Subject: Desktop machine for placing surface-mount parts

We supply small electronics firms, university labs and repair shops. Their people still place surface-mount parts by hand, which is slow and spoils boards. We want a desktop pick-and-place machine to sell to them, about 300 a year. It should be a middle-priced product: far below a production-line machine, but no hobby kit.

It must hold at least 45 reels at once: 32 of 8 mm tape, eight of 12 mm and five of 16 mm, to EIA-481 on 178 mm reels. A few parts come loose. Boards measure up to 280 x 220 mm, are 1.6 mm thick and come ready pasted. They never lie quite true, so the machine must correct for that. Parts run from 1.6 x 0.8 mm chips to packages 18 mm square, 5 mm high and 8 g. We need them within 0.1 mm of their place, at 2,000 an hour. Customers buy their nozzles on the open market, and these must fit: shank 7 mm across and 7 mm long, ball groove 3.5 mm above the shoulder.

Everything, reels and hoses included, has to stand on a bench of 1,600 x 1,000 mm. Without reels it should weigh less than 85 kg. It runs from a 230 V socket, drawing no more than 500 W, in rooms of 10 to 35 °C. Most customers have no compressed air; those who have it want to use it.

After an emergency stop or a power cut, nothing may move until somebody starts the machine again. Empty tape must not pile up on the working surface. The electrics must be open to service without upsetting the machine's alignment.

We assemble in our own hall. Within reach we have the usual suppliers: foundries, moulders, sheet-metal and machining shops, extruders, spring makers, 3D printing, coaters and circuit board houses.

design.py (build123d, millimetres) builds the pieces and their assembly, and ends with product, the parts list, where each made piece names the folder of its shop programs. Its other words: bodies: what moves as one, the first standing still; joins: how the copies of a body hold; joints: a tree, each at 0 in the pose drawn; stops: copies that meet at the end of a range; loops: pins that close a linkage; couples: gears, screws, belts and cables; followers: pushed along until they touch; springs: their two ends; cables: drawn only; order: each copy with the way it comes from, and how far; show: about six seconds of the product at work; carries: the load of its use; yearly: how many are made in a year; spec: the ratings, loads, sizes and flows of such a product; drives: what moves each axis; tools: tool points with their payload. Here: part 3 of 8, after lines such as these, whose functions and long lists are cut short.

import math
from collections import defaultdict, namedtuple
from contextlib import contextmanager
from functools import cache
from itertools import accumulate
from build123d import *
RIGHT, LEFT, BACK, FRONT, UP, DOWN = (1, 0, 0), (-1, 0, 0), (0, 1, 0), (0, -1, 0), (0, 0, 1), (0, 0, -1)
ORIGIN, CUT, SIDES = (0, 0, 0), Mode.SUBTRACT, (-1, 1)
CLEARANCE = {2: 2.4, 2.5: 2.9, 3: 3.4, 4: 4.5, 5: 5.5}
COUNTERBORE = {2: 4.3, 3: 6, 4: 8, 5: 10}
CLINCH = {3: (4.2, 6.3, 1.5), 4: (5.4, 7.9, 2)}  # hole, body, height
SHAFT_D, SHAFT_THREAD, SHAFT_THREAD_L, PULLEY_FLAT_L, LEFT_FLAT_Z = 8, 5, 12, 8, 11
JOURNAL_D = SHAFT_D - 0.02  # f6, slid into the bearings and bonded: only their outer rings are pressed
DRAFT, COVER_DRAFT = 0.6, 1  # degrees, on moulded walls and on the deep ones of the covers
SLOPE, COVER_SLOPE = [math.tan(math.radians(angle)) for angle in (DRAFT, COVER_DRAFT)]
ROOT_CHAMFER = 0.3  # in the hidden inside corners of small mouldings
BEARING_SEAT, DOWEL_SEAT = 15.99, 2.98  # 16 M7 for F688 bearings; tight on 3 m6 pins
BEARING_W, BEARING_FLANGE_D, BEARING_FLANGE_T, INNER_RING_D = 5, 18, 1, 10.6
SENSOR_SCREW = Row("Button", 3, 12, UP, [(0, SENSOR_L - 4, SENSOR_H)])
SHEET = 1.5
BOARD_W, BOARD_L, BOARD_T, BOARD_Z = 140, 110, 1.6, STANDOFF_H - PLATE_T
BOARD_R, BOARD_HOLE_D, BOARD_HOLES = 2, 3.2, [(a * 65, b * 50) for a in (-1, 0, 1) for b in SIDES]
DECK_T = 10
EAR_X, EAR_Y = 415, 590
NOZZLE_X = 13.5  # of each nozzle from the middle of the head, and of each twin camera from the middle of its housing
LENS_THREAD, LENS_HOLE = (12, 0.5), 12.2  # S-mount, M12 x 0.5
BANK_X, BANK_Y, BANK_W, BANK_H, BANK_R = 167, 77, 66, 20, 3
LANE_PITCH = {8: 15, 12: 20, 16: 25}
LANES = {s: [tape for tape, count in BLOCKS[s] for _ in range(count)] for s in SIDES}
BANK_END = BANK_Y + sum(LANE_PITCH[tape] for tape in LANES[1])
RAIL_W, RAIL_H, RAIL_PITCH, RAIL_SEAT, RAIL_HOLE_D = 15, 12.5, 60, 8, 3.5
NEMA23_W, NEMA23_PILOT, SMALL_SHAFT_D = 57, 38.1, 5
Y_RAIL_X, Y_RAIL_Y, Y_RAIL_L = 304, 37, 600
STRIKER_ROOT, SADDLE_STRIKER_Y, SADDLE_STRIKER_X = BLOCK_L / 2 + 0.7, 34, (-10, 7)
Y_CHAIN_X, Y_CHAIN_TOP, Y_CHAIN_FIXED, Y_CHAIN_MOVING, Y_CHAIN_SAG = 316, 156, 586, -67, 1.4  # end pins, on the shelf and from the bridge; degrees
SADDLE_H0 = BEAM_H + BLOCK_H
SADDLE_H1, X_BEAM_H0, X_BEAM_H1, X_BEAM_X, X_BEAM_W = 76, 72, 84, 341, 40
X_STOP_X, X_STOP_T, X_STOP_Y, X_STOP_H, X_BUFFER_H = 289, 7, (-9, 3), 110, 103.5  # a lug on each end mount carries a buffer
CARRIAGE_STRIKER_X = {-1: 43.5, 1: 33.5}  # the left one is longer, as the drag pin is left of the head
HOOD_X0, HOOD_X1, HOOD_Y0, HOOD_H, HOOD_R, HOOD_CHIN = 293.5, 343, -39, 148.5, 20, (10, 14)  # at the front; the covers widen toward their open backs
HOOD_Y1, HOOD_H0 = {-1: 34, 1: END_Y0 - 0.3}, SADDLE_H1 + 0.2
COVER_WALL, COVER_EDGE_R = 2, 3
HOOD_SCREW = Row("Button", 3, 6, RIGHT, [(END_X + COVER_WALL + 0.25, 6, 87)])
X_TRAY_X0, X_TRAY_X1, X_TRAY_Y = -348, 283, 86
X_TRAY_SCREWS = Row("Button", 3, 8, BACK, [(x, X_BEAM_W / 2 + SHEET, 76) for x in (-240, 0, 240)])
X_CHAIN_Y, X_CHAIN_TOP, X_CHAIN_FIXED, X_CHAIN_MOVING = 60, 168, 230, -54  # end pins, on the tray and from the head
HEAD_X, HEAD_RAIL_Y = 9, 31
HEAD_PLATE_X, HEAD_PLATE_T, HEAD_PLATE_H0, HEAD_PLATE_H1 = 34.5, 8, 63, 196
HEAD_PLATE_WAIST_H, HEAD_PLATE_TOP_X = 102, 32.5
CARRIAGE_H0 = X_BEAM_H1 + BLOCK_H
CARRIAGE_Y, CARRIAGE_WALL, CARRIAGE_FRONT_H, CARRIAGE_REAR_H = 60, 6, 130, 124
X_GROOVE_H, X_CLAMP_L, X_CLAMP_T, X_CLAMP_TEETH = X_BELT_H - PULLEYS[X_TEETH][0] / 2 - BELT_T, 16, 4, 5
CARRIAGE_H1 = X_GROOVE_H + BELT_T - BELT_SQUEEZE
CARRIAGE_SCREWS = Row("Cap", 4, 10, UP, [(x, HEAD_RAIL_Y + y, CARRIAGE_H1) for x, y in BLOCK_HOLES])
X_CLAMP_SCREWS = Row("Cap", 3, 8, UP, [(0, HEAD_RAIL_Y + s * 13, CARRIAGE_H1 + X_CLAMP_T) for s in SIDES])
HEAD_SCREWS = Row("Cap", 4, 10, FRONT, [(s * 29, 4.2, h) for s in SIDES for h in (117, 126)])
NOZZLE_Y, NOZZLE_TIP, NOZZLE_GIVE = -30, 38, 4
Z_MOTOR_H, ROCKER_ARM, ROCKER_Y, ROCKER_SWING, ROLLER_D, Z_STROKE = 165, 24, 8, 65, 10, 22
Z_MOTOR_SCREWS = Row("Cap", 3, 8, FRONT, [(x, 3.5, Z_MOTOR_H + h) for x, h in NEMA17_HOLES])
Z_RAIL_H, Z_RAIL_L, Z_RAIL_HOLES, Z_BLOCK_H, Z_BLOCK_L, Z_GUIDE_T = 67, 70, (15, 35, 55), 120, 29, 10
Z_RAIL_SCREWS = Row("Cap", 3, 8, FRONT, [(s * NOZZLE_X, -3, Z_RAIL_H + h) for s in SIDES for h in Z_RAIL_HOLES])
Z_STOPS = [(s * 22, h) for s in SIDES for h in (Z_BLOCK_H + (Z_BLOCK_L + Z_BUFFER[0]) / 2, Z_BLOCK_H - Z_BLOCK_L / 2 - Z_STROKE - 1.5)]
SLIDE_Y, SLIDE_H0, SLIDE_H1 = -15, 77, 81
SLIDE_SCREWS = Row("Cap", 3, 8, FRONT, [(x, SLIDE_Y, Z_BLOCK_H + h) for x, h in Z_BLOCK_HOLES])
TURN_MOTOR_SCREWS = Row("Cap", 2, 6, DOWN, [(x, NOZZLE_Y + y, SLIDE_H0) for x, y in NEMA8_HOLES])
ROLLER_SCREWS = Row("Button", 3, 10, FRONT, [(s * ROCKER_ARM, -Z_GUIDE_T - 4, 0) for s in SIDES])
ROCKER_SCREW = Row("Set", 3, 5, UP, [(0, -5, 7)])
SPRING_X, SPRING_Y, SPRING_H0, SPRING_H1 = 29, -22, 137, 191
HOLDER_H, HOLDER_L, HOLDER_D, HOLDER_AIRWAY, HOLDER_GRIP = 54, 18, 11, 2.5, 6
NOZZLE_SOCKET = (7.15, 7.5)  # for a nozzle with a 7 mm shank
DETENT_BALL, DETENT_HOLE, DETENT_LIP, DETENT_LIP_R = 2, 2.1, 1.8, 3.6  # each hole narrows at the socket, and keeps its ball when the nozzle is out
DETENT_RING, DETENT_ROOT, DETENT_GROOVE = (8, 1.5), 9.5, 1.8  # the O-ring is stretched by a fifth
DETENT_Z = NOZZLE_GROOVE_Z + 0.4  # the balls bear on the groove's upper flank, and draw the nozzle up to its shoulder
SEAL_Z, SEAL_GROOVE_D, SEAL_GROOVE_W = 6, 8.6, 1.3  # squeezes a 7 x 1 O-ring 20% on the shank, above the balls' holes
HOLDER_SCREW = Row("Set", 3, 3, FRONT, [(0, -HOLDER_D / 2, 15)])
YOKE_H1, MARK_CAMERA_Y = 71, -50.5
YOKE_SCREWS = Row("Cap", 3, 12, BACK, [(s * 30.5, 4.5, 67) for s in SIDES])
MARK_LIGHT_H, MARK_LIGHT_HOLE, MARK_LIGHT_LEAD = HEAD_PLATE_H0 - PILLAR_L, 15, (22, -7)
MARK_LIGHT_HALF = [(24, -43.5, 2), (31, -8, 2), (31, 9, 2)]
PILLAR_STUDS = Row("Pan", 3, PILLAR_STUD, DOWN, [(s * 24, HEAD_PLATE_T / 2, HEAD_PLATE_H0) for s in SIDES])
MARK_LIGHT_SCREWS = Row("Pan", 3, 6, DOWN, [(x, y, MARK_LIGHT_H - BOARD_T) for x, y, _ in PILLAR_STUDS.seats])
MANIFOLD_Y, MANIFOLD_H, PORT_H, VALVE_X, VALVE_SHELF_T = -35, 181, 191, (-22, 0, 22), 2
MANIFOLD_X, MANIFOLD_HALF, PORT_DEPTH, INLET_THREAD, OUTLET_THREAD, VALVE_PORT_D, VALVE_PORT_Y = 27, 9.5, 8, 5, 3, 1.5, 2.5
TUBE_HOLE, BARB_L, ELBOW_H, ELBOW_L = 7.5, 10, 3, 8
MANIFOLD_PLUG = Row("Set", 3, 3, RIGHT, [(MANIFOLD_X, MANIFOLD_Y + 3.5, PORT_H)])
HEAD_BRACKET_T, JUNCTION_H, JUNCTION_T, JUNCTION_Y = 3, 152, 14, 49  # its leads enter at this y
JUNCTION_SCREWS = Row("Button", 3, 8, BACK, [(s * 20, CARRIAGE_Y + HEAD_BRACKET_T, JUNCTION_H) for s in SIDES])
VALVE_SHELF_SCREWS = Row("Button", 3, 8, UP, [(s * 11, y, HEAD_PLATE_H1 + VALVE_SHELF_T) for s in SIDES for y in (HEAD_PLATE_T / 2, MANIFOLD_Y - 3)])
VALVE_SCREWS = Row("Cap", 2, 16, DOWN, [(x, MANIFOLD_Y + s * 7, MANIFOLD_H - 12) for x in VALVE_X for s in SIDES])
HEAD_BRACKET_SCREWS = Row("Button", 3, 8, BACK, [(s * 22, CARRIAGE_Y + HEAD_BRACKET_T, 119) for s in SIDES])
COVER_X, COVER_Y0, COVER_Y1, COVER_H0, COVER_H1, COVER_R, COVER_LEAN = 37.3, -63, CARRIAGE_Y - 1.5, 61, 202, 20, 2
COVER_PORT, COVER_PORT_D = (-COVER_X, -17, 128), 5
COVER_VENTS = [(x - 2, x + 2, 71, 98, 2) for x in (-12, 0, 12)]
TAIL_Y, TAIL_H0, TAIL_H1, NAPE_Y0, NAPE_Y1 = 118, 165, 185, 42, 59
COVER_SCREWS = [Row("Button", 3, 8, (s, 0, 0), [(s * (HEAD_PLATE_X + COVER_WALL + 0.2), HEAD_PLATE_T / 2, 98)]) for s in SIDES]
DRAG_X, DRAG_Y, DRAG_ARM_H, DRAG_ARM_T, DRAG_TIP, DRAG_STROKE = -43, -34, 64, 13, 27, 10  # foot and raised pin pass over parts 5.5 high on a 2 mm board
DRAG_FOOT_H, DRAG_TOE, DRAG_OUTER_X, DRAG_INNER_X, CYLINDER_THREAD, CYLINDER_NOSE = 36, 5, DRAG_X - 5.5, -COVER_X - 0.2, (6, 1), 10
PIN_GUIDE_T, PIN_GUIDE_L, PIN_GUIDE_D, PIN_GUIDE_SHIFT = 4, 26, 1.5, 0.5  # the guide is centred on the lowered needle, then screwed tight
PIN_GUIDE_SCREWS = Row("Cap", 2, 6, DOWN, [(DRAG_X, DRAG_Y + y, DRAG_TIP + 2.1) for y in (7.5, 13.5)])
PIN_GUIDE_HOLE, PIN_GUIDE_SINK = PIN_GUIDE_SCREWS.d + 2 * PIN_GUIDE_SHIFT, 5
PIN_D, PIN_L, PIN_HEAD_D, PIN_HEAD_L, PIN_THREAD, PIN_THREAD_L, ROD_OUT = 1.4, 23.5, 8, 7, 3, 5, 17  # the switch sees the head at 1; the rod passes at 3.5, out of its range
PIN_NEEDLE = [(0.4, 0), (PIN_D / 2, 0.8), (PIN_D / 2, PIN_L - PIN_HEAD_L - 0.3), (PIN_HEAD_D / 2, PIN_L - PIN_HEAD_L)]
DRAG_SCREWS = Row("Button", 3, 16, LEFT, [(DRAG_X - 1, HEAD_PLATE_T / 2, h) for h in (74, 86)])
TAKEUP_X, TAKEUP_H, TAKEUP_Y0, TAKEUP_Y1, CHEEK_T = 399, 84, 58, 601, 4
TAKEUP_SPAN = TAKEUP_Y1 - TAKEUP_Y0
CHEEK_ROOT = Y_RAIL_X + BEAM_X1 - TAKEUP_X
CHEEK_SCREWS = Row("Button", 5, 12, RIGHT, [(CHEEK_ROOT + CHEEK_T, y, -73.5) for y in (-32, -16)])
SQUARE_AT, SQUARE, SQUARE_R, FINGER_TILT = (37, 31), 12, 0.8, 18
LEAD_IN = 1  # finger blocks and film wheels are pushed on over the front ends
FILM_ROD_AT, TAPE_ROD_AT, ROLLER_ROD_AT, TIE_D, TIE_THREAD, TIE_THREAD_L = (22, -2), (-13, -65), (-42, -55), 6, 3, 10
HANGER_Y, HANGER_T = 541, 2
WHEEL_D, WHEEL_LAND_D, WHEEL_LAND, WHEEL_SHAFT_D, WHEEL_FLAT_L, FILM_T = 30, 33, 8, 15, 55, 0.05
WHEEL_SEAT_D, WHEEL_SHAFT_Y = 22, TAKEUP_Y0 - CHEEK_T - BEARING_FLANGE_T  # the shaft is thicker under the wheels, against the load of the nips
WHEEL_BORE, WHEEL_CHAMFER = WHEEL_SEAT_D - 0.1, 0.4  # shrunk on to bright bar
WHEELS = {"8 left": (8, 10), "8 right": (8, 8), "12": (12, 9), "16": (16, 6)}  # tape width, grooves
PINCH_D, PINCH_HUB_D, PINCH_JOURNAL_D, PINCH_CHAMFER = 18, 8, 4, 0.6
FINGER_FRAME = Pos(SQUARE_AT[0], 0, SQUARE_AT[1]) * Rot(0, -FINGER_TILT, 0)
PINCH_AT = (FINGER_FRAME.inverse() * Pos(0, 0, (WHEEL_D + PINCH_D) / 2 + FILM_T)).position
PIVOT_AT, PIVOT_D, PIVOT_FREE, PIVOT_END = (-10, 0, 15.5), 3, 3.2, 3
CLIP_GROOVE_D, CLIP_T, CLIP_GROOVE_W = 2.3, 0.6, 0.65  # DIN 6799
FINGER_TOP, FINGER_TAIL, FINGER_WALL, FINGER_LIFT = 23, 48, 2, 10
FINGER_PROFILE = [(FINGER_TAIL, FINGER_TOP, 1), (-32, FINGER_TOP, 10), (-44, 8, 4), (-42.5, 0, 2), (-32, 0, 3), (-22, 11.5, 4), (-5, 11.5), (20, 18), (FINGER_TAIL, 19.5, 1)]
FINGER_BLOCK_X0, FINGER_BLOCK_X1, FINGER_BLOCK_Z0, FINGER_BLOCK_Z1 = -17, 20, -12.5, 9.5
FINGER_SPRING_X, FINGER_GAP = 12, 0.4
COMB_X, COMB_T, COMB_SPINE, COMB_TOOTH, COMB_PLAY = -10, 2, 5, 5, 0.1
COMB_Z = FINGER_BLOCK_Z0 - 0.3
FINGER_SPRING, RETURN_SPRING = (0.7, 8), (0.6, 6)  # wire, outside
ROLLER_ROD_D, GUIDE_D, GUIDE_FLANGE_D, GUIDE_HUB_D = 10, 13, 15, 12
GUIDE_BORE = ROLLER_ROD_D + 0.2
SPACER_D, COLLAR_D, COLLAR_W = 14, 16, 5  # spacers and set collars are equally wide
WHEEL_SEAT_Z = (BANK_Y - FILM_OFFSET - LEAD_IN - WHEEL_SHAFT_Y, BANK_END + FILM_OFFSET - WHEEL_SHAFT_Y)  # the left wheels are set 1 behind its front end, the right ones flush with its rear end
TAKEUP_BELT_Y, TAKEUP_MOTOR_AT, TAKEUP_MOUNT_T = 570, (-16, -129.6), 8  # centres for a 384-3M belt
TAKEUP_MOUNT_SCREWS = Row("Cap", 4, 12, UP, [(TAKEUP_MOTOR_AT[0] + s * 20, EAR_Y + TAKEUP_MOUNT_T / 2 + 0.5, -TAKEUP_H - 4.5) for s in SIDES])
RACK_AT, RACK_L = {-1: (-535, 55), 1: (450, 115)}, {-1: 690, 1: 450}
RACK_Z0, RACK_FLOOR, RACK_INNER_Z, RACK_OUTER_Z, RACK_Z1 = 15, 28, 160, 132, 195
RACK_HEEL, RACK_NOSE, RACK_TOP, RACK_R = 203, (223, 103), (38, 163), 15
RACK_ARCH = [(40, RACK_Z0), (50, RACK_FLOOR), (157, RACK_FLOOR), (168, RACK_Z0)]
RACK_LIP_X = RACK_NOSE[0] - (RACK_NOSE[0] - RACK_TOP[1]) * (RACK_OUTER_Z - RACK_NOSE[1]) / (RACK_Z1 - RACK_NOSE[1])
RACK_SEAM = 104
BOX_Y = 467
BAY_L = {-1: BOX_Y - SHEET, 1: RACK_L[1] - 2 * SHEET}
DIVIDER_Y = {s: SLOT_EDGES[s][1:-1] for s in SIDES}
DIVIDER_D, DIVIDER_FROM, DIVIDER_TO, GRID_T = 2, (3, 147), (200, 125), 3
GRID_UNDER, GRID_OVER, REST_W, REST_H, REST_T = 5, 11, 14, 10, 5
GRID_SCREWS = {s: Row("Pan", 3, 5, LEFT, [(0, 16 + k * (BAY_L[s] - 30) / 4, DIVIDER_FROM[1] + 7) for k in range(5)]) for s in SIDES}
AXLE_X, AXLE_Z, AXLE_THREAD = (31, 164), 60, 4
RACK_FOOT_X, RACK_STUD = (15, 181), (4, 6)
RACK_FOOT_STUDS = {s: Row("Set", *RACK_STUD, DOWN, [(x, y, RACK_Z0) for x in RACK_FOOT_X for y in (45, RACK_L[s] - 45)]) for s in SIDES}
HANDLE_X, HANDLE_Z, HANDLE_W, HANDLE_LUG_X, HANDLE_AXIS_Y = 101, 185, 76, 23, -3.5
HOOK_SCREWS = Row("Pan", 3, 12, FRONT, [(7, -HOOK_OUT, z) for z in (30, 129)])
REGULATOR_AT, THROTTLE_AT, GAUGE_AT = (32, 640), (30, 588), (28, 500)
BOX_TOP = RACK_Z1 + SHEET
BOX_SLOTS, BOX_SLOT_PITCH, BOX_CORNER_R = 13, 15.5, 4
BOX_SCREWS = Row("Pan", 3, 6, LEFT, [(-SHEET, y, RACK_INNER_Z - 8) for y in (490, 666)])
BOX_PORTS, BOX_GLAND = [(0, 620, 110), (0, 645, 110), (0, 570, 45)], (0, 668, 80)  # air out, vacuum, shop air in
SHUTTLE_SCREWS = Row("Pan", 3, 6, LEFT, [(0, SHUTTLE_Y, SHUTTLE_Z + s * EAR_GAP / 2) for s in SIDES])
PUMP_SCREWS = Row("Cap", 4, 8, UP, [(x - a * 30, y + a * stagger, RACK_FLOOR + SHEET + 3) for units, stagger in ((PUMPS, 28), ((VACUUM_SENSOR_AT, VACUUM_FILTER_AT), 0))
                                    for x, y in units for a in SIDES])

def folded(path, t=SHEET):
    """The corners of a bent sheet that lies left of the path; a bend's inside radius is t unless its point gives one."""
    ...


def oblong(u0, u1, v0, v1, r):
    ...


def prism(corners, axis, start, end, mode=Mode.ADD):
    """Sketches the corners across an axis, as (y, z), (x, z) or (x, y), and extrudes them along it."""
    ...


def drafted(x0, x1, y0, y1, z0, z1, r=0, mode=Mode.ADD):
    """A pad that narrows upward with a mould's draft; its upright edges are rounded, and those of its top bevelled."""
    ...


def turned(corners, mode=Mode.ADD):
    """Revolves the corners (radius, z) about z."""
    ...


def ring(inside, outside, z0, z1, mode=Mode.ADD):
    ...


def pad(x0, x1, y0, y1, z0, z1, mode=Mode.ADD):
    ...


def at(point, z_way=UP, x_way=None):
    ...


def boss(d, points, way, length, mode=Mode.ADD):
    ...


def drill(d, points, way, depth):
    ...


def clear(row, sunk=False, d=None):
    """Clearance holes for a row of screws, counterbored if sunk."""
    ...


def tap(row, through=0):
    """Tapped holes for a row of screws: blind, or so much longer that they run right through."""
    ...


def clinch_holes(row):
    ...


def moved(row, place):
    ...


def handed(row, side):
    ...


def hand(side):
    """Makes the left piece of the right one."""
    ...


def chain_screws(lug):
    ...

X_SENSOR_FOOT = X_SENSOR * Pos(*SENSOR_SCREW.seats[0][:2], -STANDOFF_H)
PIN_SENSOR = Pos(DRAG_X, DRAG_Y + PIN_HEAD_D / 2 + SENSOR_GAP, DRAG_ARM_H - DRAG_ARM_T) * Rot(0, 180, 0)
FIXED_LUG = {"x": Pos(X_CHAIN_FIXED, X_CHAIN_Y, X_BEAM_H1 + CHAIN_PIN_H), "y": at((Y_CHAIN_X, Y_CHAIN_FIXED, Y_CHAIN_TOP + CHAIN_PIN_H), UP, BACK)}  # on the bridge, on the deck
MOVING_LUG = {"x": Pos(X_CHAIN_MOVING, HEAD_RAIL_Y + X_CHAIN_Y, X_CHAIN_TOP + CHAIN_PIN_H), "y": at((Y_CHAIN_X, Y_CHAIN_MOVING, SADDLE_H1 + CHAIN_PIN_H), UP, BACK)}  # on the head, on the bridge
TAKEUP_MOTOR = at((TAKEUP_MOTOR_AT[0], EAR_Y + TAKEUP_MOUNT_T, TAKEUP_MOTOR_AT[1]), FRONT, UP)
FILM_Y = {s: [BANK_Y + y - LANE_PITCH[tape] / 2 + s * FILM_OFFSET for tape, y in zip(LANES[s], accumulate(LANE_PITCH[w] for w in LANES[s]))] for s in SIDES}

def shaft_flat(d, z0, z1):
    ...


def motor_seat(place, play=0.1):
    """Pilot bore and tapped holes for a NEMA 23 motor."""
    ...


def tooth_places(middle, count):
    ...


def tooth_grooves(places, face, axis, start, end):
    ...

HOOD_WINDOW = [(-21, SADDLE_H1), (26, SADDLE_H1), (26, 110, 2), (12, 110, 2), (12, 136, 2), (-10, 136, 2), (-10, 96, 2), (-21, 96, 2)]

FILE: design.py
def bridge_cover_hull(side, inset):
    """The room within a bridge cover's outer face, or within a face so far inside it, drawn on below the cover's rim."""
    rear, (back, high), front, top = HOOD_Y1[side], HOOD_CHIN, HOOD_Y0 + inset, HOOD_H - inset
    flare, chin = (rear - HOOD_Y0) * COVER_SLOPE, HOOD_H0 + high + inset * math.tan(math.atan2(back, high) / 2)
    inner, outer = HOOD_X0 + inset, HOOD_X1 - inset
    with BuildPart(mode=Mode.PRIVATE) as hull:
        prism([(front + 2 * back, chin - 2 * high), (rear, chin - 2 * high), (rear, top + flare), (front, top, HOOD_R - inset), (front, chin, 8 - inset)], "x", 0, side * EAR_X)
        prism([(side * x, y) for x, y in ((inner, HOOD_Y0), (outer, HOOD_Y0), (outer + flare, rear), (inner - flare, rear))], "z", 0, 2 * HOOD_H, Mode.INTERSECT)
        flanks = hull.faces().sort_by(Axis.X)
        fillet([edge for flank in (flanks[0], flanks[-1]) for edge in flank.edges() if edge.center().Y < rear - 1 and edge.center().Z > chin - 2 * high + 1], COVER_EDGE_R - inset)
    return hull.part


def bridge_cover(side):
    rear = HOOD_Y1[side]
    with BuildPart() as piece:
        add(bridge_cover_hull(side, 0))
        add(bridge_cover_hull(side, COVER_WALL), mode=CUT)
        prism([(HOOD_Y0, 0), (rear, 0), (rear, HOOD_H0), (HOOD_Y0, HOOD_H0 + (rear - HOOD_Y0) * COVER_SLOPE)], "x", 0, side * EAR_X, CUT)
        prism(HOOD_WINDOW, "x", 0, side * Y_RAIL_X, CUT)
        if side > 0:  # mouth for the lines from the drag chain
            prism([(Y_CHAIN_X + s * x, z, 3) for s, x, z in ((-1, 19, SADDLE_H0), (1, 19, SADDLE_H0), (1, 18, 96), (-1, 18, 96))], "y", HOOD_Y0, 0, CUT)
        clear(handed(HOOD_SCREW, side))
    return piece.part


@cache
def make_bridge_cover_left():
    return bridge_cover(-1)


@cache
def make_bridge_cover_right():
    return bridge_cover(1)


@cache
def make_x_chain_tray():
    with BuildPart() as piece:
        prism(folded([(X_TRAY_Y - SHEET, X_BEAM_H1 + 8), (X_TRAY_Y - SHEET, X_BEAM_H1), (X_BEAM_W / 2, X_BEAM_H1), (X_BEAM_W / 2, X_BEAM_H0 - 1)]), "x", X_TRAY_X0, X_TRAY_X1)
        pad(X_TRAY_X0, -X_TRAY_X1, 0, HOOD_Y1[-1] + 1, X_BEAM_H0 - 1, X_BEAM_H1, CUT)
        clear(X_TRAY_SCREWS)
        clinch_holes(chain_screws(FIXED_LUG["x"]))
        drill(CLINCH[SENSOR_SCREW.d][0], [X_SENSOR_FOOT.position], UP, SHEET)
    return piece.part


# ---------------------------------------------------------------- Head

@cache
def make_head_carriage():
    front, rear = HEAD_PLATE_T + CARRIAGE_WALL, CARRIAGE_Y - CARRIAGE_WALL
    with BuildPart() as piece:
        prism([(HEAD_PLATE_T, CARRIAGE_H0), (CARRIAGE_Y, CARRIAGE_H0), (CARRIAGE_Y, CARRIAGE_REAR_H), (rear, CARRIAGE_REAR_H), (rear, CARRIAGE_H1),
               (front, CARRIAGE_H1), (front, CARRIAGE_FRONT_H), (HEAD_PLATE_T, CARRIAGE_FRONT_H)], "x", 1 - HEAD_PLATE_X, HEAD_PLATE_X - 1)
        pad(-HEAD_PLATE_X, HEAD_PLATE_X, HEAD_RAIL_Y - 8, HEAD_RAIL_Y + 8, X_GROOVE_H, CARRIAGE_H1, CUT)
        for s in SIDES:
            pad(s * STRIKER_ROOT, s * CARRIAGE_STRIKER_X[s], *[HEAD_RAIL_Y + y for y in X_STOP_Y], X_BEAM_H1 + RAIL_H + 1, CARRIAGE_H0)
        clear(CARRIAGE_SCREWS)
        for row in (X_CLAMP_SCREWS, HEAD_SCREWS, HEAD_BRACKET_SCREWS):
            tap(row, through=CARRIAGE_WALL)
    return piece.part


@cache
def make_x_belt_clamp():
    with BuildPart() as piece:
        prism(oblong(-X_CLAMP_L / 2, X_CLAMP_L / 2, HEAD_RAIL_Y - 16.5, HEAD_RAIL_Y + 16.5, 1), "z", CARRIAGE_H1, CARRIAGE_H1 + X_CLAMP_T)
        tooth_grooves(tooth_places(0, X_CLAMP_TEETH), CARRIAGE_H1, "y", 0, CARRIAGE_Y)
        clear(X_CLAMP_SCREWS)
    return piece.part


@cache
def make_head_plate():
    with BuildPart() as piece:
        half = [(HEAD_PLATE_X, HEAD_PLATE_H0), (HEAD_PLATE_X, HEAD_PLATE_WAIST_H), (HEAD_PLATE_TOP_X, HEAD_PLATE_H1)]
        prism(half + [(-x, h) for x, h in half[::-1]], "y", 0, HEAD_PLATE_T)
        drill(22.2, [(0, 0, Z_MOTOR_H)], BACK, HEAD_PLATE_T)  # NEMA 17 pilot
        drill(DOWEL_SEAT, [(x, 0, h) for x, h in Z_STOPS + [(s * SPRING_X, SPRING_H1) for s in SIDES]], BACK, HEAD_PLATE_T)
        drill(TUBE_HOLE, [(x, 0, PORT_H) for x in VALVE_X[:2]], BACK, HEAD_PLATE_T)
        prism(oblong(VALVE_X[2] - 8, VALVE_X[2] + 4, PORT_H - 5, HEAD_PLATE_H1 + 4, 3), "y", 0, HEAD_PLATE_T, CUT)  # leads
        for row in (Z_MOTOR_SCREWS, HEAD_SCREWS, YOKE_SCREWS):
            clear(row, sunk=True)
        for row in (Z_RAIL_SCREWS._replace(length=11), VALVE_SHELF_SCREWS, DRAG_SCREWS, PILLAR_STUDS, *COVER_SCREWS):
            tap(row)
    return piece.part


@cache
def make_rocker():
    with BuildPart() as piece:
        with BuildSketch(Plane.XZ.offset(2)):
            SlotCenterToCenter(2 * ROCKER_ARM, 8)
            Circle(7)
        extrude(amount=ROCKER_Y - 2)
        fillet([edge for edge in piece.edges().filter_by(Axis.Y) if abs(edge.center().X) < 7 and abs(edge.center().Z) > 3], 2.5)
        boss(5, [(s * ROCKER_ARM, -ROCKER_Y, 0) for s in SIDES], FRONT, Z_GUIDE_T - ROCKER_Y)
        drill(SMALL_SHAFT_D, [ORIGIN], FRONT, ROCKER_Y)
        tap(ROLLER_SCREWS._replace(length=12))
        tap(ROCKER_SCREW)
    return piece.part


def nozzle_slide(side):
    top, ear = Z_MOTOR_H - ROLLER_D / 2, SPRING_X - NOZZLE_X
    with BuildPart() as piece:
        prism([(-12, SLIDE_H0), (11.5, SLIDE_H0), (11.5, SPRING_H0 - 6, 6.5), (ear + 3.5, SPRING_H0 - 6), (ear + 3.5, top), (-12, top)], "y", SLIDE_Y, -Z_GUIDE_T)
        pad(-12, 11.5, NOZZLE_Y - 11, SLIDE_Y, SLIDE_H0, SLIDE_H1)
        drill(15.1, [(0, NOZZLE_Y, SLIDE_H0)], UP, 4)  # NEMA 8 pilot
        drill(DOWEL_SEAT, [(ear, SLIDE_Y, SPRING_H0)], BACK, 5)
        clear(SLIDE_SCREWS)
        clear(TURN_MOTOR_SCREWS)
        hand(side)
    return piece.part


@cache
def make_nozzle_slide_left():
    return nozzle_slide(-1)


@cache
def make_nozzle_slide_right():
    return nozzle_slide(1)


@cache
def make_nozzle_holder():
    r, socket, deep, seat = HOLDER_D / 2, NOZZLE_SOCKET[0] / 2, NOZZLE_SOCKET[1], HOLDER_L - HOLDER_GRIP
    low, high = [DETENT_Z + s * DETENT_GROOVE / 2 for s in SIDES]
    with BuildPart() as piece:
        turned([(socket, 0), (r, 0), (r, low), (DETENT_ROOT / 2, low), (DETENT_ROOT / 2, high), (r, high), (r, HOLDER_L),
                (SMALL_SHAFT_D / 2, HOLDER_L), (SMALL_SHAFT_D / 2, seat), (HOLDER_AIRWAY / 2, seat), (HOLDER_AIRWAY / 2, deep), (socket, deep)])
        drill(SEAL_GROOVE_D, [(0, 0, SEAL_Z - SEAL_GROOVE_W / 2)], UP, SEAL_GROOVE_W)
        drill(DETENT_LIP, [(-r, 0, DETENT_Z)], RIGHT, HOLDER_D)
        for s in SIDES:
            drill(DETENT_HOLE, [(s * DETENT_LIP_R, 0, DETENT_Z)], (s, 0, 0), r)
        drill(HOLDER_SCREW.d, [(0, 0, HOLDER_SCREW.seats[0][2])], FRONT, 6)
    return piece.part


def coil(wire, outside, length):
    ring(outside - 2 * wire, outside, 0, length)


@cache
def make_return_spring():
    with BuildPart() as piece:
        coil(*RETURN_SPRING, SPRING_H1 - SPRING_H0 - 3)
    return piece.part


@cache
def make_camera_yoke():
    with BuildPart() as piece:
        prism([(-HEAD_PLATE_X, 0), (-HEAD_PLATE_X + 0.5, -59, 3), (HEAD_PLATE_X - 0.5, -59, 3), (HEAD_PLATE_X, 0), (27, 0), (27, -42.5, 3.5), (-27, -42.5, 3.5), (-27, 0)], "z", HEAD_PLATE_H0, YOKE_H1)
        drill(LENS_HOLE, [(0, MARK_CAMERA_Y, YOKE_H1)], DOWN, YOKE_H1 - HEAD_PLATE_H0)
        tap(YOKE_SCREWS)
    return piece.part

@cache
def make_mark_light():
    """Hangs under the head with its LEDs downward, beside the mark camera's lens; the nozzles pass through it."""
    with BuildPart() as piece:
        prism(MARK_LIGHT_HALF + [(-x, y, r) for x, y, r in MARK_LIGHT_HALF[::-1]], "z", 0, BOARD_T)
        drill(MARK_LIGHT_HOLE, [(s * NOZZLE_X, NOZZLE_Y, 0) for s in SIDES], UP, BOARD_T)
        drill(BOARD_HOLE_D, [(x, y, 0) for x, y, _ in MARK_LIGHT_SCREWS.seats], UP, BOARD_T)
    return piece.part


@cache
def make_valve_shelf():
    with BuildPart() as piece:
        prism(oblong(-26, 26, MANIFOLD_Y - 7, HEAD_PLATE_T, 2), "z", HEAD_PLATE_H1, HEAD_PLATE_H1 + VALVE_SHELF_T)
        clear(VALVE_SHELF_SCREWS)
    return piece.part


@cache
def make_valve_manifold():
    with BuildPart() as piece:
        pad(-MANIFOLD_X, MANIFOLD_X, MANIFOLD_Y - MANIFOLD_HALF, MANIFOLD_Y + MANIFOLD_HALF, MANIFOLD_H, HEAD_PLATE_H1)
        for s, port, places in ((1, INLET_THREAD, VALVE_X[:2]), (-1, OUTLET_THREAD, VALVE_X)):  # each valve is fed from the back and delivers to the front
            drill(VALVE_PORT_D, [(x, MANIFOLD_Y + s * VALVE_PORT_Y, MANIFOLD_H) for x in VALVE_X], UP, PORT_H - MANIFOLD_H)
            drill(port, [(x, MANIFOLD_Y + s * MANIFOLD_HALF, PORT_H) for x in places], (0, -s, 0), PORT_DEPTH)
        drill(2.5, MANIFOLD_PLUG.seats, LEFT, MANIFOLD_X)  # both nozzle valves share the vacuum port
        drill(3, MANIFOLD_PLUG.seats, LEFT, 4)
        tap(VALVE_SHELF_SCREWS)
        tap(VALVE_SCREWS)
    return piece.part


@cache
def make_head_chain_bracket():
    half, tab = 32, X_CHAIN_MOVING + 3
    with BuildPart() as piece:
        prism(folded([(TAIL_Y - 5, X_CHAIN_TOP), (CARRIAGE_Y, X_CHAIN_TOP), (CARRIAGE_Y, CARRIAGE_H0 + 2)], HEAD_BRACKET_T), "x", tab, half)
        prism([(tab, X_CHAIN_TOP - 10), (tab, CARRIAGE_H0), (-half, CARRIAGE_H0), (-half, CARRIAGE_FRONT_H, 5)], "y", CARRIAGE_Y, CARRIAGE_Y + HEAD_BRACKET_T, CUT)
        clear(HEAD_BRACKET_SCREWS)
        clear(JUNCTION_SCREWS)
        tap(chain_screws(MOVING_LUG["x"]))
    return piece.part


def head_cover_hull(inset):
    """The room within the head cover's outer face, or within a face so far inside it, down to the cover's lowest rim."""
    high, half, top, tail, nape = COVER_H1 - COVER_H0, COVER_X - inset, COVER_H1 - inset, TAIL_H1 - inset, inset * math.tan(math.pi / 8)
    with BuildPart(mode=Mode.PRIVATE) as hull:
        prism([(COVER_Y0 + inset, COVER_H0), (TAIL_Y - inset + high * COVER_SLOPE, COVER_H0), (TAIL_Y - inset, tail, 3.5 - inset), (NAPE_Y1 - nape, tail, 2 + inset),
               (NAPE_Y0 - nape, top, 5 - inset), (COVER_Y0 + inset + high * math.tan(math.radians(COVER_LEAN)), top, COVER_R - inset)], "x", -half, half)
        draft(hull.faces().filter_by(Axis.X), Plane.XY.offset(COVER_H0), COVER_DRAFT)
        flanks = hull.faces().sort_by(Axis.X)
        fillet([edge for flank in (flanks[0], flanks[-1]) for edge in flank.edges() if edge.center().Z > COVER_H0 + 1], COVER_EDGE_R - inset)
    return hull.part


@cache
def make_head_cover():
    skirt, chain = CARRIAGE_H0 + 1, MOVING_LUG["x"].position.Y

    def notch(y0, y1, top):
        spread = (top - COVER_H0) * math.tan(math.radians(COVER_LEAN))
        return [(y0 - spread, COVER_H0), (y1 + spread, COVER_H0), (y1, top, 1.5), (y0, top, 1.5)]

    with BuildPart() as piece:
        add(head_cover_hull(0))
        add(head_cover_hull(COVER_WALL), mode=CUT)
        for y0, y1, top in ((HEAD_PLATE_T + 3, 2 * TAIL_Y, skirt), (COVER_Y1, 2 * TAIL_Y, TAIL_H0), (HEAD_RAIL_Y - 10.5, HEAD_RAIL_Y + 10.5, 137)):  # beam, tray and belt pass
            prism(notch(y0, y1, top), "x", -COVER_X, COVER_X, CUT)
        for y0, y1, top in ((chain - 23, chain + 23, TAIL_H1 - 3), (COVER_Y1 - 1, chain, X_CHAIN_TOP + 1), (-1, HEAD_RAIL_Y, 91)):  # drag chain, its bracket, drag pin bracket
            prism(notch(y0, y1, top), "x", -COVER_X, 0, CUT)
        drill(COVER_PORT_D, [COVER_PORT], RIGHT, COVER_X)  # air tube of the drag pin
        for vent in COVER_VENTS:
            prism(oblong(*vent), "y", COVER_Y0, 0, CUT)
        for row in COVER_SCREWS:
            clear(row)
    return piece.part


@cache
def make_drag_bracket():
    under, nose, shoulder, top = DRAG_ARM_H - DRAG_ARM_T, DRAG_ARM_H - CYLINDER_NOSE, 90, 114
    toe, heel, seat = DRAG_Y + DRAG_TOE, -10, DRAG_TIP + PIN_GUIDE_T
    with BuildPart() as piece:
        prism([(toe, seat), (heel, seat, 2), (heel, DRAG_TIP), (-4, DRAG_TIP), (-4, under, 2), (HEAD_PLATE_T, under), (HEAD_PLATE_T, shoulder), (-1, shoulder, 2), (-1, top), (-16, top),
               (-16, DRAG_ARM_H, 2), (DRAG_Y - 8, DRAG_ARM_H), (DRAG_Y - 8, nose), (toe + 1, nose, 2), (toe + 1, under), (-9, under, 2), (-9, DRAG_FOOT_H, 2), (toe, DRAG_FOOT_H)],
              "x", DRAG_OUTER_X, DRAG_INNER_X)
        pad(DRAG_OUTER_X, DRAG_SCREWS.seats[0][0], -1, HEAD_PLATE_T, under, top, CUT)
        pad(DRAG_INNER_X, -HEAD_PLATE_X, 0, HEAD_PLATE_T, DRAG_ARM_H, shoulder)
        drill(CYLINDER_THREAD[0], [(DRAG_X, DRAG_Y, DRAG_ARM_H)], DOWN, CYLINDER_NOSE)
        tap(PIN_GUIDE_SCREWS)
        clear(DRAG_SCREWS)
        tap(moved(SENSOR_SCREW, PIN_SENSOR))
        drill(COUNTERBORE[SENSOR_SCREW.d], moved(SENSOR_SCREW, PIN_SENSOR).seats, DOWN, 22)  # the sensor's screw comes through the foot
    return piece.part


@cache
def make_drag_pin_guide():
    """The toe of the stripper foot: it bears the needle against the drag, and is changed when worn."""
    with BuildPart() as piece:
        prism(oblong(DRAG_OUTER_X, DRAG_INNER_X, DRAG_Y - DRAG_TOE, DRAG_Y - DRAG_TOE + PIN_GUIDE_L, 1), "z", DRAG_TIP, DRAG_TIP + PIN_GUIDE_T)
        drill(PIN_GUIDE_D, [(DRAG_X, DRAG_Y, DRAG_TIP)], UP, PIN_GUIDE_T)
        clear(PIN_GUIDE_SCREWS, d=PIN_GUIDE_HOLE)
        drill(PIN_GUIDE_SINK, PIN_GUIDE_SCREWS.seats, DOWN, PIN_GUIDE_T)
    return piece.part


@cache
def make_drag_pin():
    """A nut locks it on the cylinder's rod, where its raised tip is flush with the foot. Lowered, its full diameter reaches 1 below the tape."""
    with BuildPart() as piece:  # enters the 1.5 mm sprocket holes of EIA-481 tape
        turned([(0, 0), *PIN_NEEDLE, (PIN_HEAD_D / 2, PIN_L), (0, PIN_L)])
        drill(PIN_THREAD, [(0, 0, PIN_L)], DOWN, PIN_THREAD_L)
    return piece.part


# ---------------------------------------------------------------- Film take-up

def takeup_cheek(side):
    sole, arm = 1 - TAKEUP_H, 20 - TAKEUP_H
    with BuildPart() as piece:
        prism([(CHEEK_ROOT + 10, sole), (-7, sole, 4), (54, 35, 7), (45, 46, 6), (-21, 27, 20), (-52, -58, 4), (-58, arm), (CHEEK_ROOT + 10, arm)], "y", -CHEEK_T, 0)
        prism(folded([(CHEEK_ROOT + 10, 0), (CHEEK_ROOT, 0), (CHEEK_ROOT, -42)], CHEEK_T), "z", sole, arm)
        drill(BEARING_SEAT, [ORIGIN], FRONT, CHEEK_T)  # seat for an F688 bearing
        drill(CLEARANCE[5], [(SQUARE_AT[0], 0, SQUARE_AT[1]), (-16, 0, -74)], FRONT, CHEEK_T)
        drill(CLEARANCE[3], [(x, 0, z) for x, z in (FILM_ROD_AT, TAPE_ROD_AT, ROLLER_ROD_AT)], FRONT, CHEEK_T)
        clear(CHEEK_SCREWS)
        hand(side)
    return piece.part


@cache
def make_takeup_cheek_left():
    return takeup_cheek(-1)


@cache
def make_takeup_cheek_right():
    return takeup_cheek(1)


def tie_rod(length, thread, d=TIE_D):
    with BuildPart() as piece:
        boss(d, [ORIGIN], UP, length)
        chamfer(piece.edges().filter_by(GeomType.CIRCLE), 0.2)
        drill(thread, [ORIGIN], UP, TIE_THREAD_L)
        drill(thread, [(0, 0, length)], DOWN, TIE_THREAD_L)
    return piece.part


@cache
def make_tie_rod():
    return tie_rod(TAKEUP_SPAN, TIE_THREAD)


@cache
def make_roller_rod():
    return tie_rod(TAKEUP_SPAN, TIE_THREAD, ROLLER_ROD_D)


@cache
def make_film_rod():
    return tie_rod(HANGER_Y - TAKEUP_Y0 - HANGER_T, TIE_THREAD)


@cache
def make_finger_bar():
    with BuildPart() as piece:
        prism(oblong(-SQUARE / 2, SQUARE / 2, -SQUARE / 2, SQUARE / 2, SQUARE_R), "y", 0, TAKEUP_SPAN)
        for turn in range(0, 360, 90):
            with Locations(Rot(0, turn, 0) * Pos(0, 0, SQUARE / 2) * Rot(45, 0, 0)):
                Box(SQUARE, LEAD_IN * math.sqrt(2), LEAD_IN * math.sqrt(2), mode=CUT)
        drill(SHAFT_THREAD, [ORIGIN], BACK, SHAFT_THREAD_L)
        drill(SHAFT_THREAD, [(0, TAKEUP_SPAN, 0)], FRONT, SHAFT_THREAD_L)
    return piece.part


@cache
def make_film_rod_hanger():
    rod = (FINGER_FRAME.inverse() * Pos(FILM_ROD_AT[0], 0, FILM_ROD_AT[1])).position
    with BuildPart() as piece:
        prism([(11, 11, 4), (-11, 11, 4), (rod.X - 8, rod.Z - 2, 4), (rod.X + 2, rod.Z - 8, 4), (11, -11, 4)], "y", -HANGER_T / 2, HANGER_T / 2)
        Box(SQUARE + 0.2, HANGER_T, SQUARE + 0.2, mode=CUT)
        pad(COMB_X - COMB_T / 2 - COMB_PLAY, COMB_X + COMB_T / 2 + COMB_PLAY, -HANGER_T, HANGER_T, COMB_Z - COMB_SPINE - COMB_PLAY, COMB_Z + COMB_PLAY, CUT)
        drill(CLEARANCE[3], [(rod.X, -HANGER_T / 2, rod.Z)], BACK, HANGER_T)
    return piece.part


def finger_comb(side):
    """Lies between the two hangers. A tooth enters each finger block from below, and places it on its lane whatever the width of its neighbours."""
    front, rear, tip, back = TAKEUP_Y0 + HANGER_T, HANGER_Y - COMB_PLAY, COMB_Z + COMB_TOOTH, COMB_Z - COMB_SPINE
    tab, teeth = HANGER_T - 2 * COMB_PLAY, []
    for tape, y in zip(LANES[side], FILM_Y[side]):
        half = (LANE_PITCH[tape] - FINGER_GAP) / 2 - FINGER_WALL - COMB_PLAY
        teeth += [(y - half, COMB_Z), (y - half, tip, 1.5), (y + half, tip, 1.5), (y + half, COMB_Z)]
    first, last = [[(y + s * tab, back), (y + s * tab, COMB_Z), (y, COMB_Z), (y, tip, 1), (y - s * COMB_SPINE, tip, 1), (y - s * COMB_SPINE, COMB_Z)] for s, y in zip(SIDES, (front, rear))]
    with BuildPart() as piece:
        prism([(side * y, *rest) for y, *rest in first + teeth + last[::-1]], "x", COMB_X - COMB_T / 2, COMB_X + COMB_T / 2)
    return piece.part


@cache
def make_finger_comb_left():
    return finger_comb(-1)


@cache
def make_finger_comb_right():
    return finger_comb(1)


@cache
def make_takeup_shaft():
    length = TAKEUP_SPAN + 2 * (CHEEK_T + BEARING_FLANGE_T)
    with BuildPart() as piece:
        boss(JOURNAL_D, [ORIGIN], UP, length)
        chamfer(piece.edges().filter_by(GeomType.CIRCLE), 0.3)
        for d, end in ((INNER_RING_D - 0.6, BEARING_W), (WHEEL_SHAFT_D, BEARING_W + 0.5)):  # the shoulders touch the inner rings only
            boss(d, [(0, 0, end)], UP, length - 2 * end)
        boss(WHEEL_SEAT_D, [(0, 0, WHEEL_SEAT_Z[0])], UP, WHEEL_SEAT_Z[1] - WHEEL_SEAT_Z[0])
        chamfer(piece.edges().filter_by(GeomType.CIRCLE).group_by(SortBy.RADIUS)[-1].sort_by(Axis.Z)[0], LEAD_IN)
        drill(SHAFT_THREAD, [ORIGIN], UP, SHAFT_THREAD_L)
        drill(SHAFT_THREAD, [(0, 0, length)], DOWN, SHAFT_THREAD_L)
        shaft_flat(WHEEL_SHAFT_D, length - WHEEL_FLAT_L, length)
    return piece.part


def both_halves(face):
    """A profile from its upper half, which starts and ends on the middle plane."""
    return face + [(r, -z, *rest) for r, z, *rest in face[-2:0:-1]]


def wheel_grooves(tape, count):
    """Where each groove of a film wheel starts and ends."""
    return [(k * LANE_PITCH[tape] + WHEEL_LAND / 2, (k + 1) * LANE_PITCH[tape] - WHEEL_LAND / 2) for k in range(count)]


def film_wheel(tape, count):
    """Each lane's cover film runs in a groove of its own. The nip draws it with 1.5 to 1.9 N, and slips where the tape stands."""
    front, rear, bore, r, land = 0.05, count * LANE_PITCH[tape] - 0.05, WHEEL_BORE / 2, WHEEL_D / 2, WHEEL_LAND_D / 2
    with BuildPart() as piece:
        grooves = [corner for z0, z1 in wheel_grooves(tape, count) for corner in ((land, z0), (r, z0), (r, z1), (land, z1))]
        turned([(bore, front), (land, front), *grooves, (land, rear), (bore, rear)])
        ends = piece.edges().filter_by(GeomType.CIRCLE).group_by(SortBy.RADIUS)[-1].sort_by(Axis.Z)
        chamfer([ends[0], ends[-1]], WHEEL_CHAMFER)
    return piece.part


def guide_roller(tape):
    half, bore, flange = (LANE_PITCH[tape] - COLLAR_W) / 2 - 0.1, GUIDE_BORE / 2, GUIDE_FLANGE_D / 2
    with BuildPart() as piece:
        turned(both_halves([(bore, 0), (bore + half * SLOPE, half), (GUIDE_HUB_D / 2, half), (flange, half - 0.2), (flange, half - 1.1), (GUIDE_D / 2, half - 1.9, 1), (GUIDE_D / 2, 0)]))
    return piece.part


def fork_half(tape):
    """Half the width of what runs between a finger's side walls."""
    return LANE_PITCH[tape] / 2 - FINGER_WALL - 0.5


def pinch_half(tape):
    return (LANE_PITCH[tape] - WHEEL_LAND - 1) / 2


def pinch_roller(tape):
    end, hub, rim, journal, c = LANE_PITCH[tape] / 2 - 0.5, fork_half(tape), pinch_half(tape), PINCH_JOURNAL_D / 2, PINCH_CHAMFER
    with BuildPart() as piece:
        turned(both_halves([(0, 0), (0, end), (journal, end), (journal, hub), (PINCH_HUB_D / 2, hub), (PINCH_HUB_D / 2, rim), (PINCH_D / 2 - c, rim), (PINCH_D / 2, rim - c), (PINCH_D / 2, 0)]))
    return piece.part


@cache
def keyhole():
    """The seat that a pinch roller's journal snaps into from below, and in which the nip holds it."""
    x, z, throat = PINCH_AT.X, PINCH_AT.Z, PINCH_JOURNAL_D / 2 - 0.3
    with BuildSketch(Plane.XZ, mode=Mode.PRIVATE) as seat, Locations((x, z)):
        Circle(PINCH_JOURNAL_D / 2 + 0.1)
        Polygon((throat, 0), (-throat, 0), (-throat, -1.8), (-throat - 1.2, -6), (throat + 1.2, -6), (throat, -1.8), align=None)
    return seat.sketch


def finger(tape):
    half, under = (LANE_PITCH[tape] - FINGER_GAP) / 2, FINGER_TOP - FINGER_WALL

    def section(wide, top, *r):
        return [(s * (wide - z * SLOPE), z, *rest) for s, z, *rest in ((-1, -2), (1, -2), (1, top, *r), (-1, top, *r))]

    with BuildPart() as piece:
        prism(FINGER_PROFILE, "y", -half - 1, half + 1)
        prism(section(half, FINGER_TOP + 1), "x", -50, 50, Mode.INTERSECT)
        prism(section(half - FINGER_WALL, under, 0.7), "x", -50, 50, CUT)
        prism(section(half - FINGER_WALL, FINGER_TOP + 1), "x", -50, -27, CUT)  # fork for the pinch roller
        boss(6, [(FINGER_SPRING_X, 0, under)], DOWN, 2)  # spring peg
        drill(3.8, [(FINGER_SPRING_X, 0, under)], DOWN, 2)
        chamfer(piece.edges().filter_by(GeomType.CIRCLE).filter_by_position(Axis.Z, under - 0.01, under + 0.01), ROOT_CHAMFER)
        extrude(keyhole(), amount=half, both=True, mode=CUT)
        drill(PIVOT_FREE, [(PIVOT_AT[0], -half, PIVOT_AT[2])], BACK, 2 * half)
    return piece.part


BAR_SOCKET = oblong(*[s * (SQUARE - 0.1) / 2 for s in 2 * SIDES], SQUARE_R - 0.2)  # tight on the square bar


def finger_block(tape):
    half, x0, x1, z0, top, wall = (LANE_PITCH[tape] - FINGER_GAP) / 2, FINGER_BLOCK_X0, FINGER_BLOCK_X1, FINGER_BLOCK_Z0, FINGER_BLOCK_Z1, FINGER_WALL
    (x, _, z), cup = PIVOT_AT, FINGER_SPRING[1] + 2 * ROOT_CHAMFER
    with BuildPart() as piece:
        for s in SIDES:
            drafted(x - 4, x + 4, s * fork_half(tape), s * (fork_half(tape) - 1.5), top, z + 4)
        fillet(piece.edges().filter_by(Axis.Y).group_by(Axis.Z)[-1], 3.5)
        drafted(x0, x1, -half, half, z0, top, wall)
        drafted(x0 + wall, x1 - wall, wall - half, half - wall, z0, top - wall, 0.8, CUT)
        boss(cup + 2, [(FINGER_SPRING_X, 0, top)], UP, 2.5)
        drill(cup, [(FINGER_SPRING_X, 0, top)], UP, 2.5)
        seat, roof = piece.faces().filter_by(Axis.Z).filter_by_position(Axis.Z, top - 0.01, top + 0.01).sort_by(SortBy.AREA)
        chamfer([edge for root in (seat.outer_wire(), *roof.inner_wires()) for edge in root.edges()], ROOT_CHAMFER)
        prism(BAR_SOCKET, "y", -half, half, CUT)
        drill(PIVOT_FREE, [(x, -half, z)], BACK, 2 * half)
    return piece.part


@cache
def make_film_wheel_8_left():
    return film_wheel(*WHEELS["8 left"])


@cache
def make_film_wheel_8_right():
    return film_wheel(*WHEELS["8 right"])


@cache
def make_film_wheel_12():
    return film_wheel(*WHEELS["12"])


@cache
def make_film_wheel_16():
    return film_wheel(*WHEELS["16"])


@cache
def make_guide_roller_8():
    return guide_roller(8)


@cache
def make_guide_roller_12():
    return guide_roller(12)


@cache
def make_guide_roller_16():
    return guide_roller(16)


@cache
def make_pinch_roller_8():
    return pinch_roller(8)


@cache
def make_pinch_roller_12():
    return pinch_roller(12)


@cache
def make_pinch_roller_16():
    return pinch_roller(16)


@cache
def make_finger_8():
    return finger(8)


@cache
def make_finger_12():
    return finger(12)


@cache
def make_finger_16():
    return finger(16)


@cache
def make_finger_block_8():
    return finger_block(8)


@cache
def make_finger_block_12():
    return finger_block(12)


@cache
def make_finger_block_16():
    return finger_block(16)


@cache
def make_finger_pivot():
    length = BANK_END - BANK_Y
    with BuildPart() as piece:
        boss(PIVOT_D, [(0, 0, -PIVOT_END)], UP, length + 2 * PIVOT_END)
        chamfer(piece.edges().filter_by(GeomType.CIRCLE), 0.5)
        for z in (-CLIP_GROOVE_W, length):
            turned([(CLIP_GROOVE_D / 2, z), (PIVOT_D, z), (PIVOT_D, z + CLIP_GROOVE_W), (CLIP_GROOVE_D / 2, z + CLIP_GROOVE_W)], CUT)
    return piece.part


@cache
def make_finger_spring():
    with BuildPart() as piece:
        coil(*FINGER_SPRING, FINGER_TOP - FINGER_WALL - FINGER_BLOCK_Z1)
    return piece.part


@cache
def make_takeup_motor_mount():
    x, y, z = TAKEUP_MOTOR.position
    half, top = EAR_X - TAKEUP_X - x, -TAKEUP_H - DECK_T - z
    with BuildPart() as piece:
        prism([(-half, top), (-half, -half, 3), (half, -half, 3), (half, top)], "y", -TAKEUP_MOUNT_T, 0)
        motor_seat(at(ORIGIN, FRONT, UP), play=1.1)  # the motor is shifted in its flange's holes to tension the belt
        tap(moved(TAKEUP_MOUNT_SCREWS, Pos(-x, -y, -z)))
    return piece.part


# ---------------------------------------------------------------- Reel racks and air box

def rack_inner_sheet(side):
    with BuildPart() as piece:
        prism(folded([(0, RACK_INNER_Z), (0, RACK_Z0), *RACK_ARCH[:2], (RACK_SEAM, RACK_FLOOR)]), "y", SHEET, RACK_L[side] - SHEET)
        clear(GRID_SCREWS[side])
        clinch_holes(RACK_FOOT_STUDS[side])
        if side < 0:
            clinch_holes(BOX_SCREWS)
            clinch_holes(PUMP_SCREWS)
            clear(SHUTTLE_SCREWS)
            drill(12.2, BOX_PORTS, RIGHT, SHEET)
            drill(16.2, [BOX_GLAND], RIGHT, SHEET)
        hand(side)
    return piece.part


def rack_outer_sheet(side):
    with BuildPart() as piece:
        prism(folded([(RACK_SEAM, RACK_FLOOR), *RACK_ARCH[2:], (RACK_HEEL, RACK_Z0), (*RACK_NOSE, RACK_R - SHEET), (RACK_LIP_X, RACK_OUTER_Z)]), "y", SHEET, RACK_L[side] - SHEET)
        clinch_holes(RACK_FOOT_STUDS[side])
        if side < 0:
            clinch_holes(PUMP_SCREWS)
        hand(side)
    return piece.part


@cache
def make_rack_inner_sheet_left():
    return rack_inner_sheet(-1)


@cache
def make_rack_inner_sheet_right():
    return rack_inner_sheet(1)


@cache
def make_rack_outer_sheet_left():
    return rack_outer_sheet(-1)


@cache
def make_rack_outer_sheet_right():
    return rack_outer_sheet(1)


def rack_end(shoulder, axles=True, hooks=False):
    with BuildPart() as piece:
        prism([(0, RACK_Z0, 3), *[(*corner, 2) for corner in RACK_ARCH], (RACK_HEEL, RACK_Z0, 3), (*RACK_NOSE, RACK_R), (RACK_TOP[1], RACK_Z1, RACK_R), *shoulder], "y", -SHEET / 2, SHEET / 2)
        drill(CLEARANCE[3], [(HANDLE_X + s * HANDLE_LUG_X, -SHEET / 2, HANDLE_Z) for s in SIDES], BACK, SHEET)
        if axles:
            drill(CLEARANCE[4], [(x, -SHEET / 2, AXLE_Z) for x in AXLE_X], BACK, SHEET)
        if hooks:
            clinch_holes(HOOK_SCREWS)
    return piece.part


RACK_SHOULDER = [(RACK_TOP[0], RACK_Z1, RACK_R), (0, RACK_INNER_Z)]


@cache
def make_rack_end():
    return rack_end(RACK_SHOULDER)


@cache
def make_rack_hook_end():
    return rack_end(RACK_SHOULDER, hooks=True)


@cache
def make_air_box_end():
    return rack_end([(0, RACK_Z1, SHEET)], axles=False)


@cache
def make_air_box_partition():
    trough = folded([(0, RACK_INNER_Z), (0, RACK_Z0), *RACK_ARCH, (RACK_HEEL, RACK_Z0), (*RACK_NOSE, RACK_R - SHEET), (RACK_LIP_X, RACK_OUTER_Z)])
    with BuildPart() as piece:
        prism(trough[len(trough) // 2 - 1:] + [(0, RACK_INNER_Z), (0, RACK_Z1, SHEET), (RACK_TOP[1], RACK_Z1, RACK_R)], "y", -SHEET / 2, SHEET / 2)
        drill(12, [(x, -SHEET / 2, RACK_Z0 + SHEET) for x in RACK_FOOT_X], BACK, SHEET)  # passes over the foot nuts
        prism([(70, 117, 4), (150, 117, 4), (125, 172, 4), (70, 172, 4)], "y", -SHEET / 2, SHEET / 2, CUT)
        drill(CLEARANCE[4], [(x, -SHEET / 2, AXLE_Z) for x in AXLE_X], BACK, SHEET)
    return piece.part


@cache
def make_air_box_cover():
    top, lip = Vector(RACK_TOP[1], 0, RACK_Z1), Vector(RACK_LIP_X, 0, RACK_OUTER_Z)
    slope = Plane(origin=top + (lip - top) * 0.53 + Vector(0, (BOX_Y + RACK_L[-1]) / 2), x_dir=lip - top, z_dir=(lip - top).cross(Vector(BACK)))
    with BuildPart() as piece:
        prism(folded([(0, RACK_INNER_Z - 15), (0, RACK_Z1), (RACK_TOP[1], RACK_Z1, RACK_R), (RACK_LIP_X, RACK_OUTER_Z)]), "y", BOX_Y, RACK_L[-1])
        fillet(piece.edges().filter_by(lambda edge: edge.length < 2 * SHEET).group_by(Axis.X)[-1], BOX_CORNER_R)
        with BuildSketch(slope):
            with GridLocations(0, BOX_SLOT_PITCH, 1, BOX_SLOTS):
                SlotOverall(50, 7)
        extrude(amount=2 * SHEET, both=True, mode=CUT)
        for d, point in ((26.3, REGULATOR_AT), (12.2, THROTTLE_AT), (12.2, GAUGE_AT)):
            drill(d, [(*point, BOX_TOP)], DOWN, SHEET)
        clear(BOX_SCREWS)
        hand(-1)
    return piece.part


def grid_strip(side):
    with BuildPart() as piece:
        pad(-GRID_T / 2, GRID_T / 2, SHEET + 1, BAY_L[side] + SHEET - 1, -GRID_UNDER, GRID_OVER)
        drill(DIVIDER_D + 0.2, [(-GRID_T / 2, y, 0) for y in DIVIDER_Y[side]], RIGHT, GRID_T)
        drill(3, [(-GRID_T / 2, y, z - DIVIDER_FROM[1]) for _, y, z in GRID_SCREWS[side].seats], RIGHT, GRID_T)
    return piece.part


@cache
def make_grid_strip_left():
    return grid_strip(-1)


@cache
def make_grid_strip_right():
    return grid_strip(1)
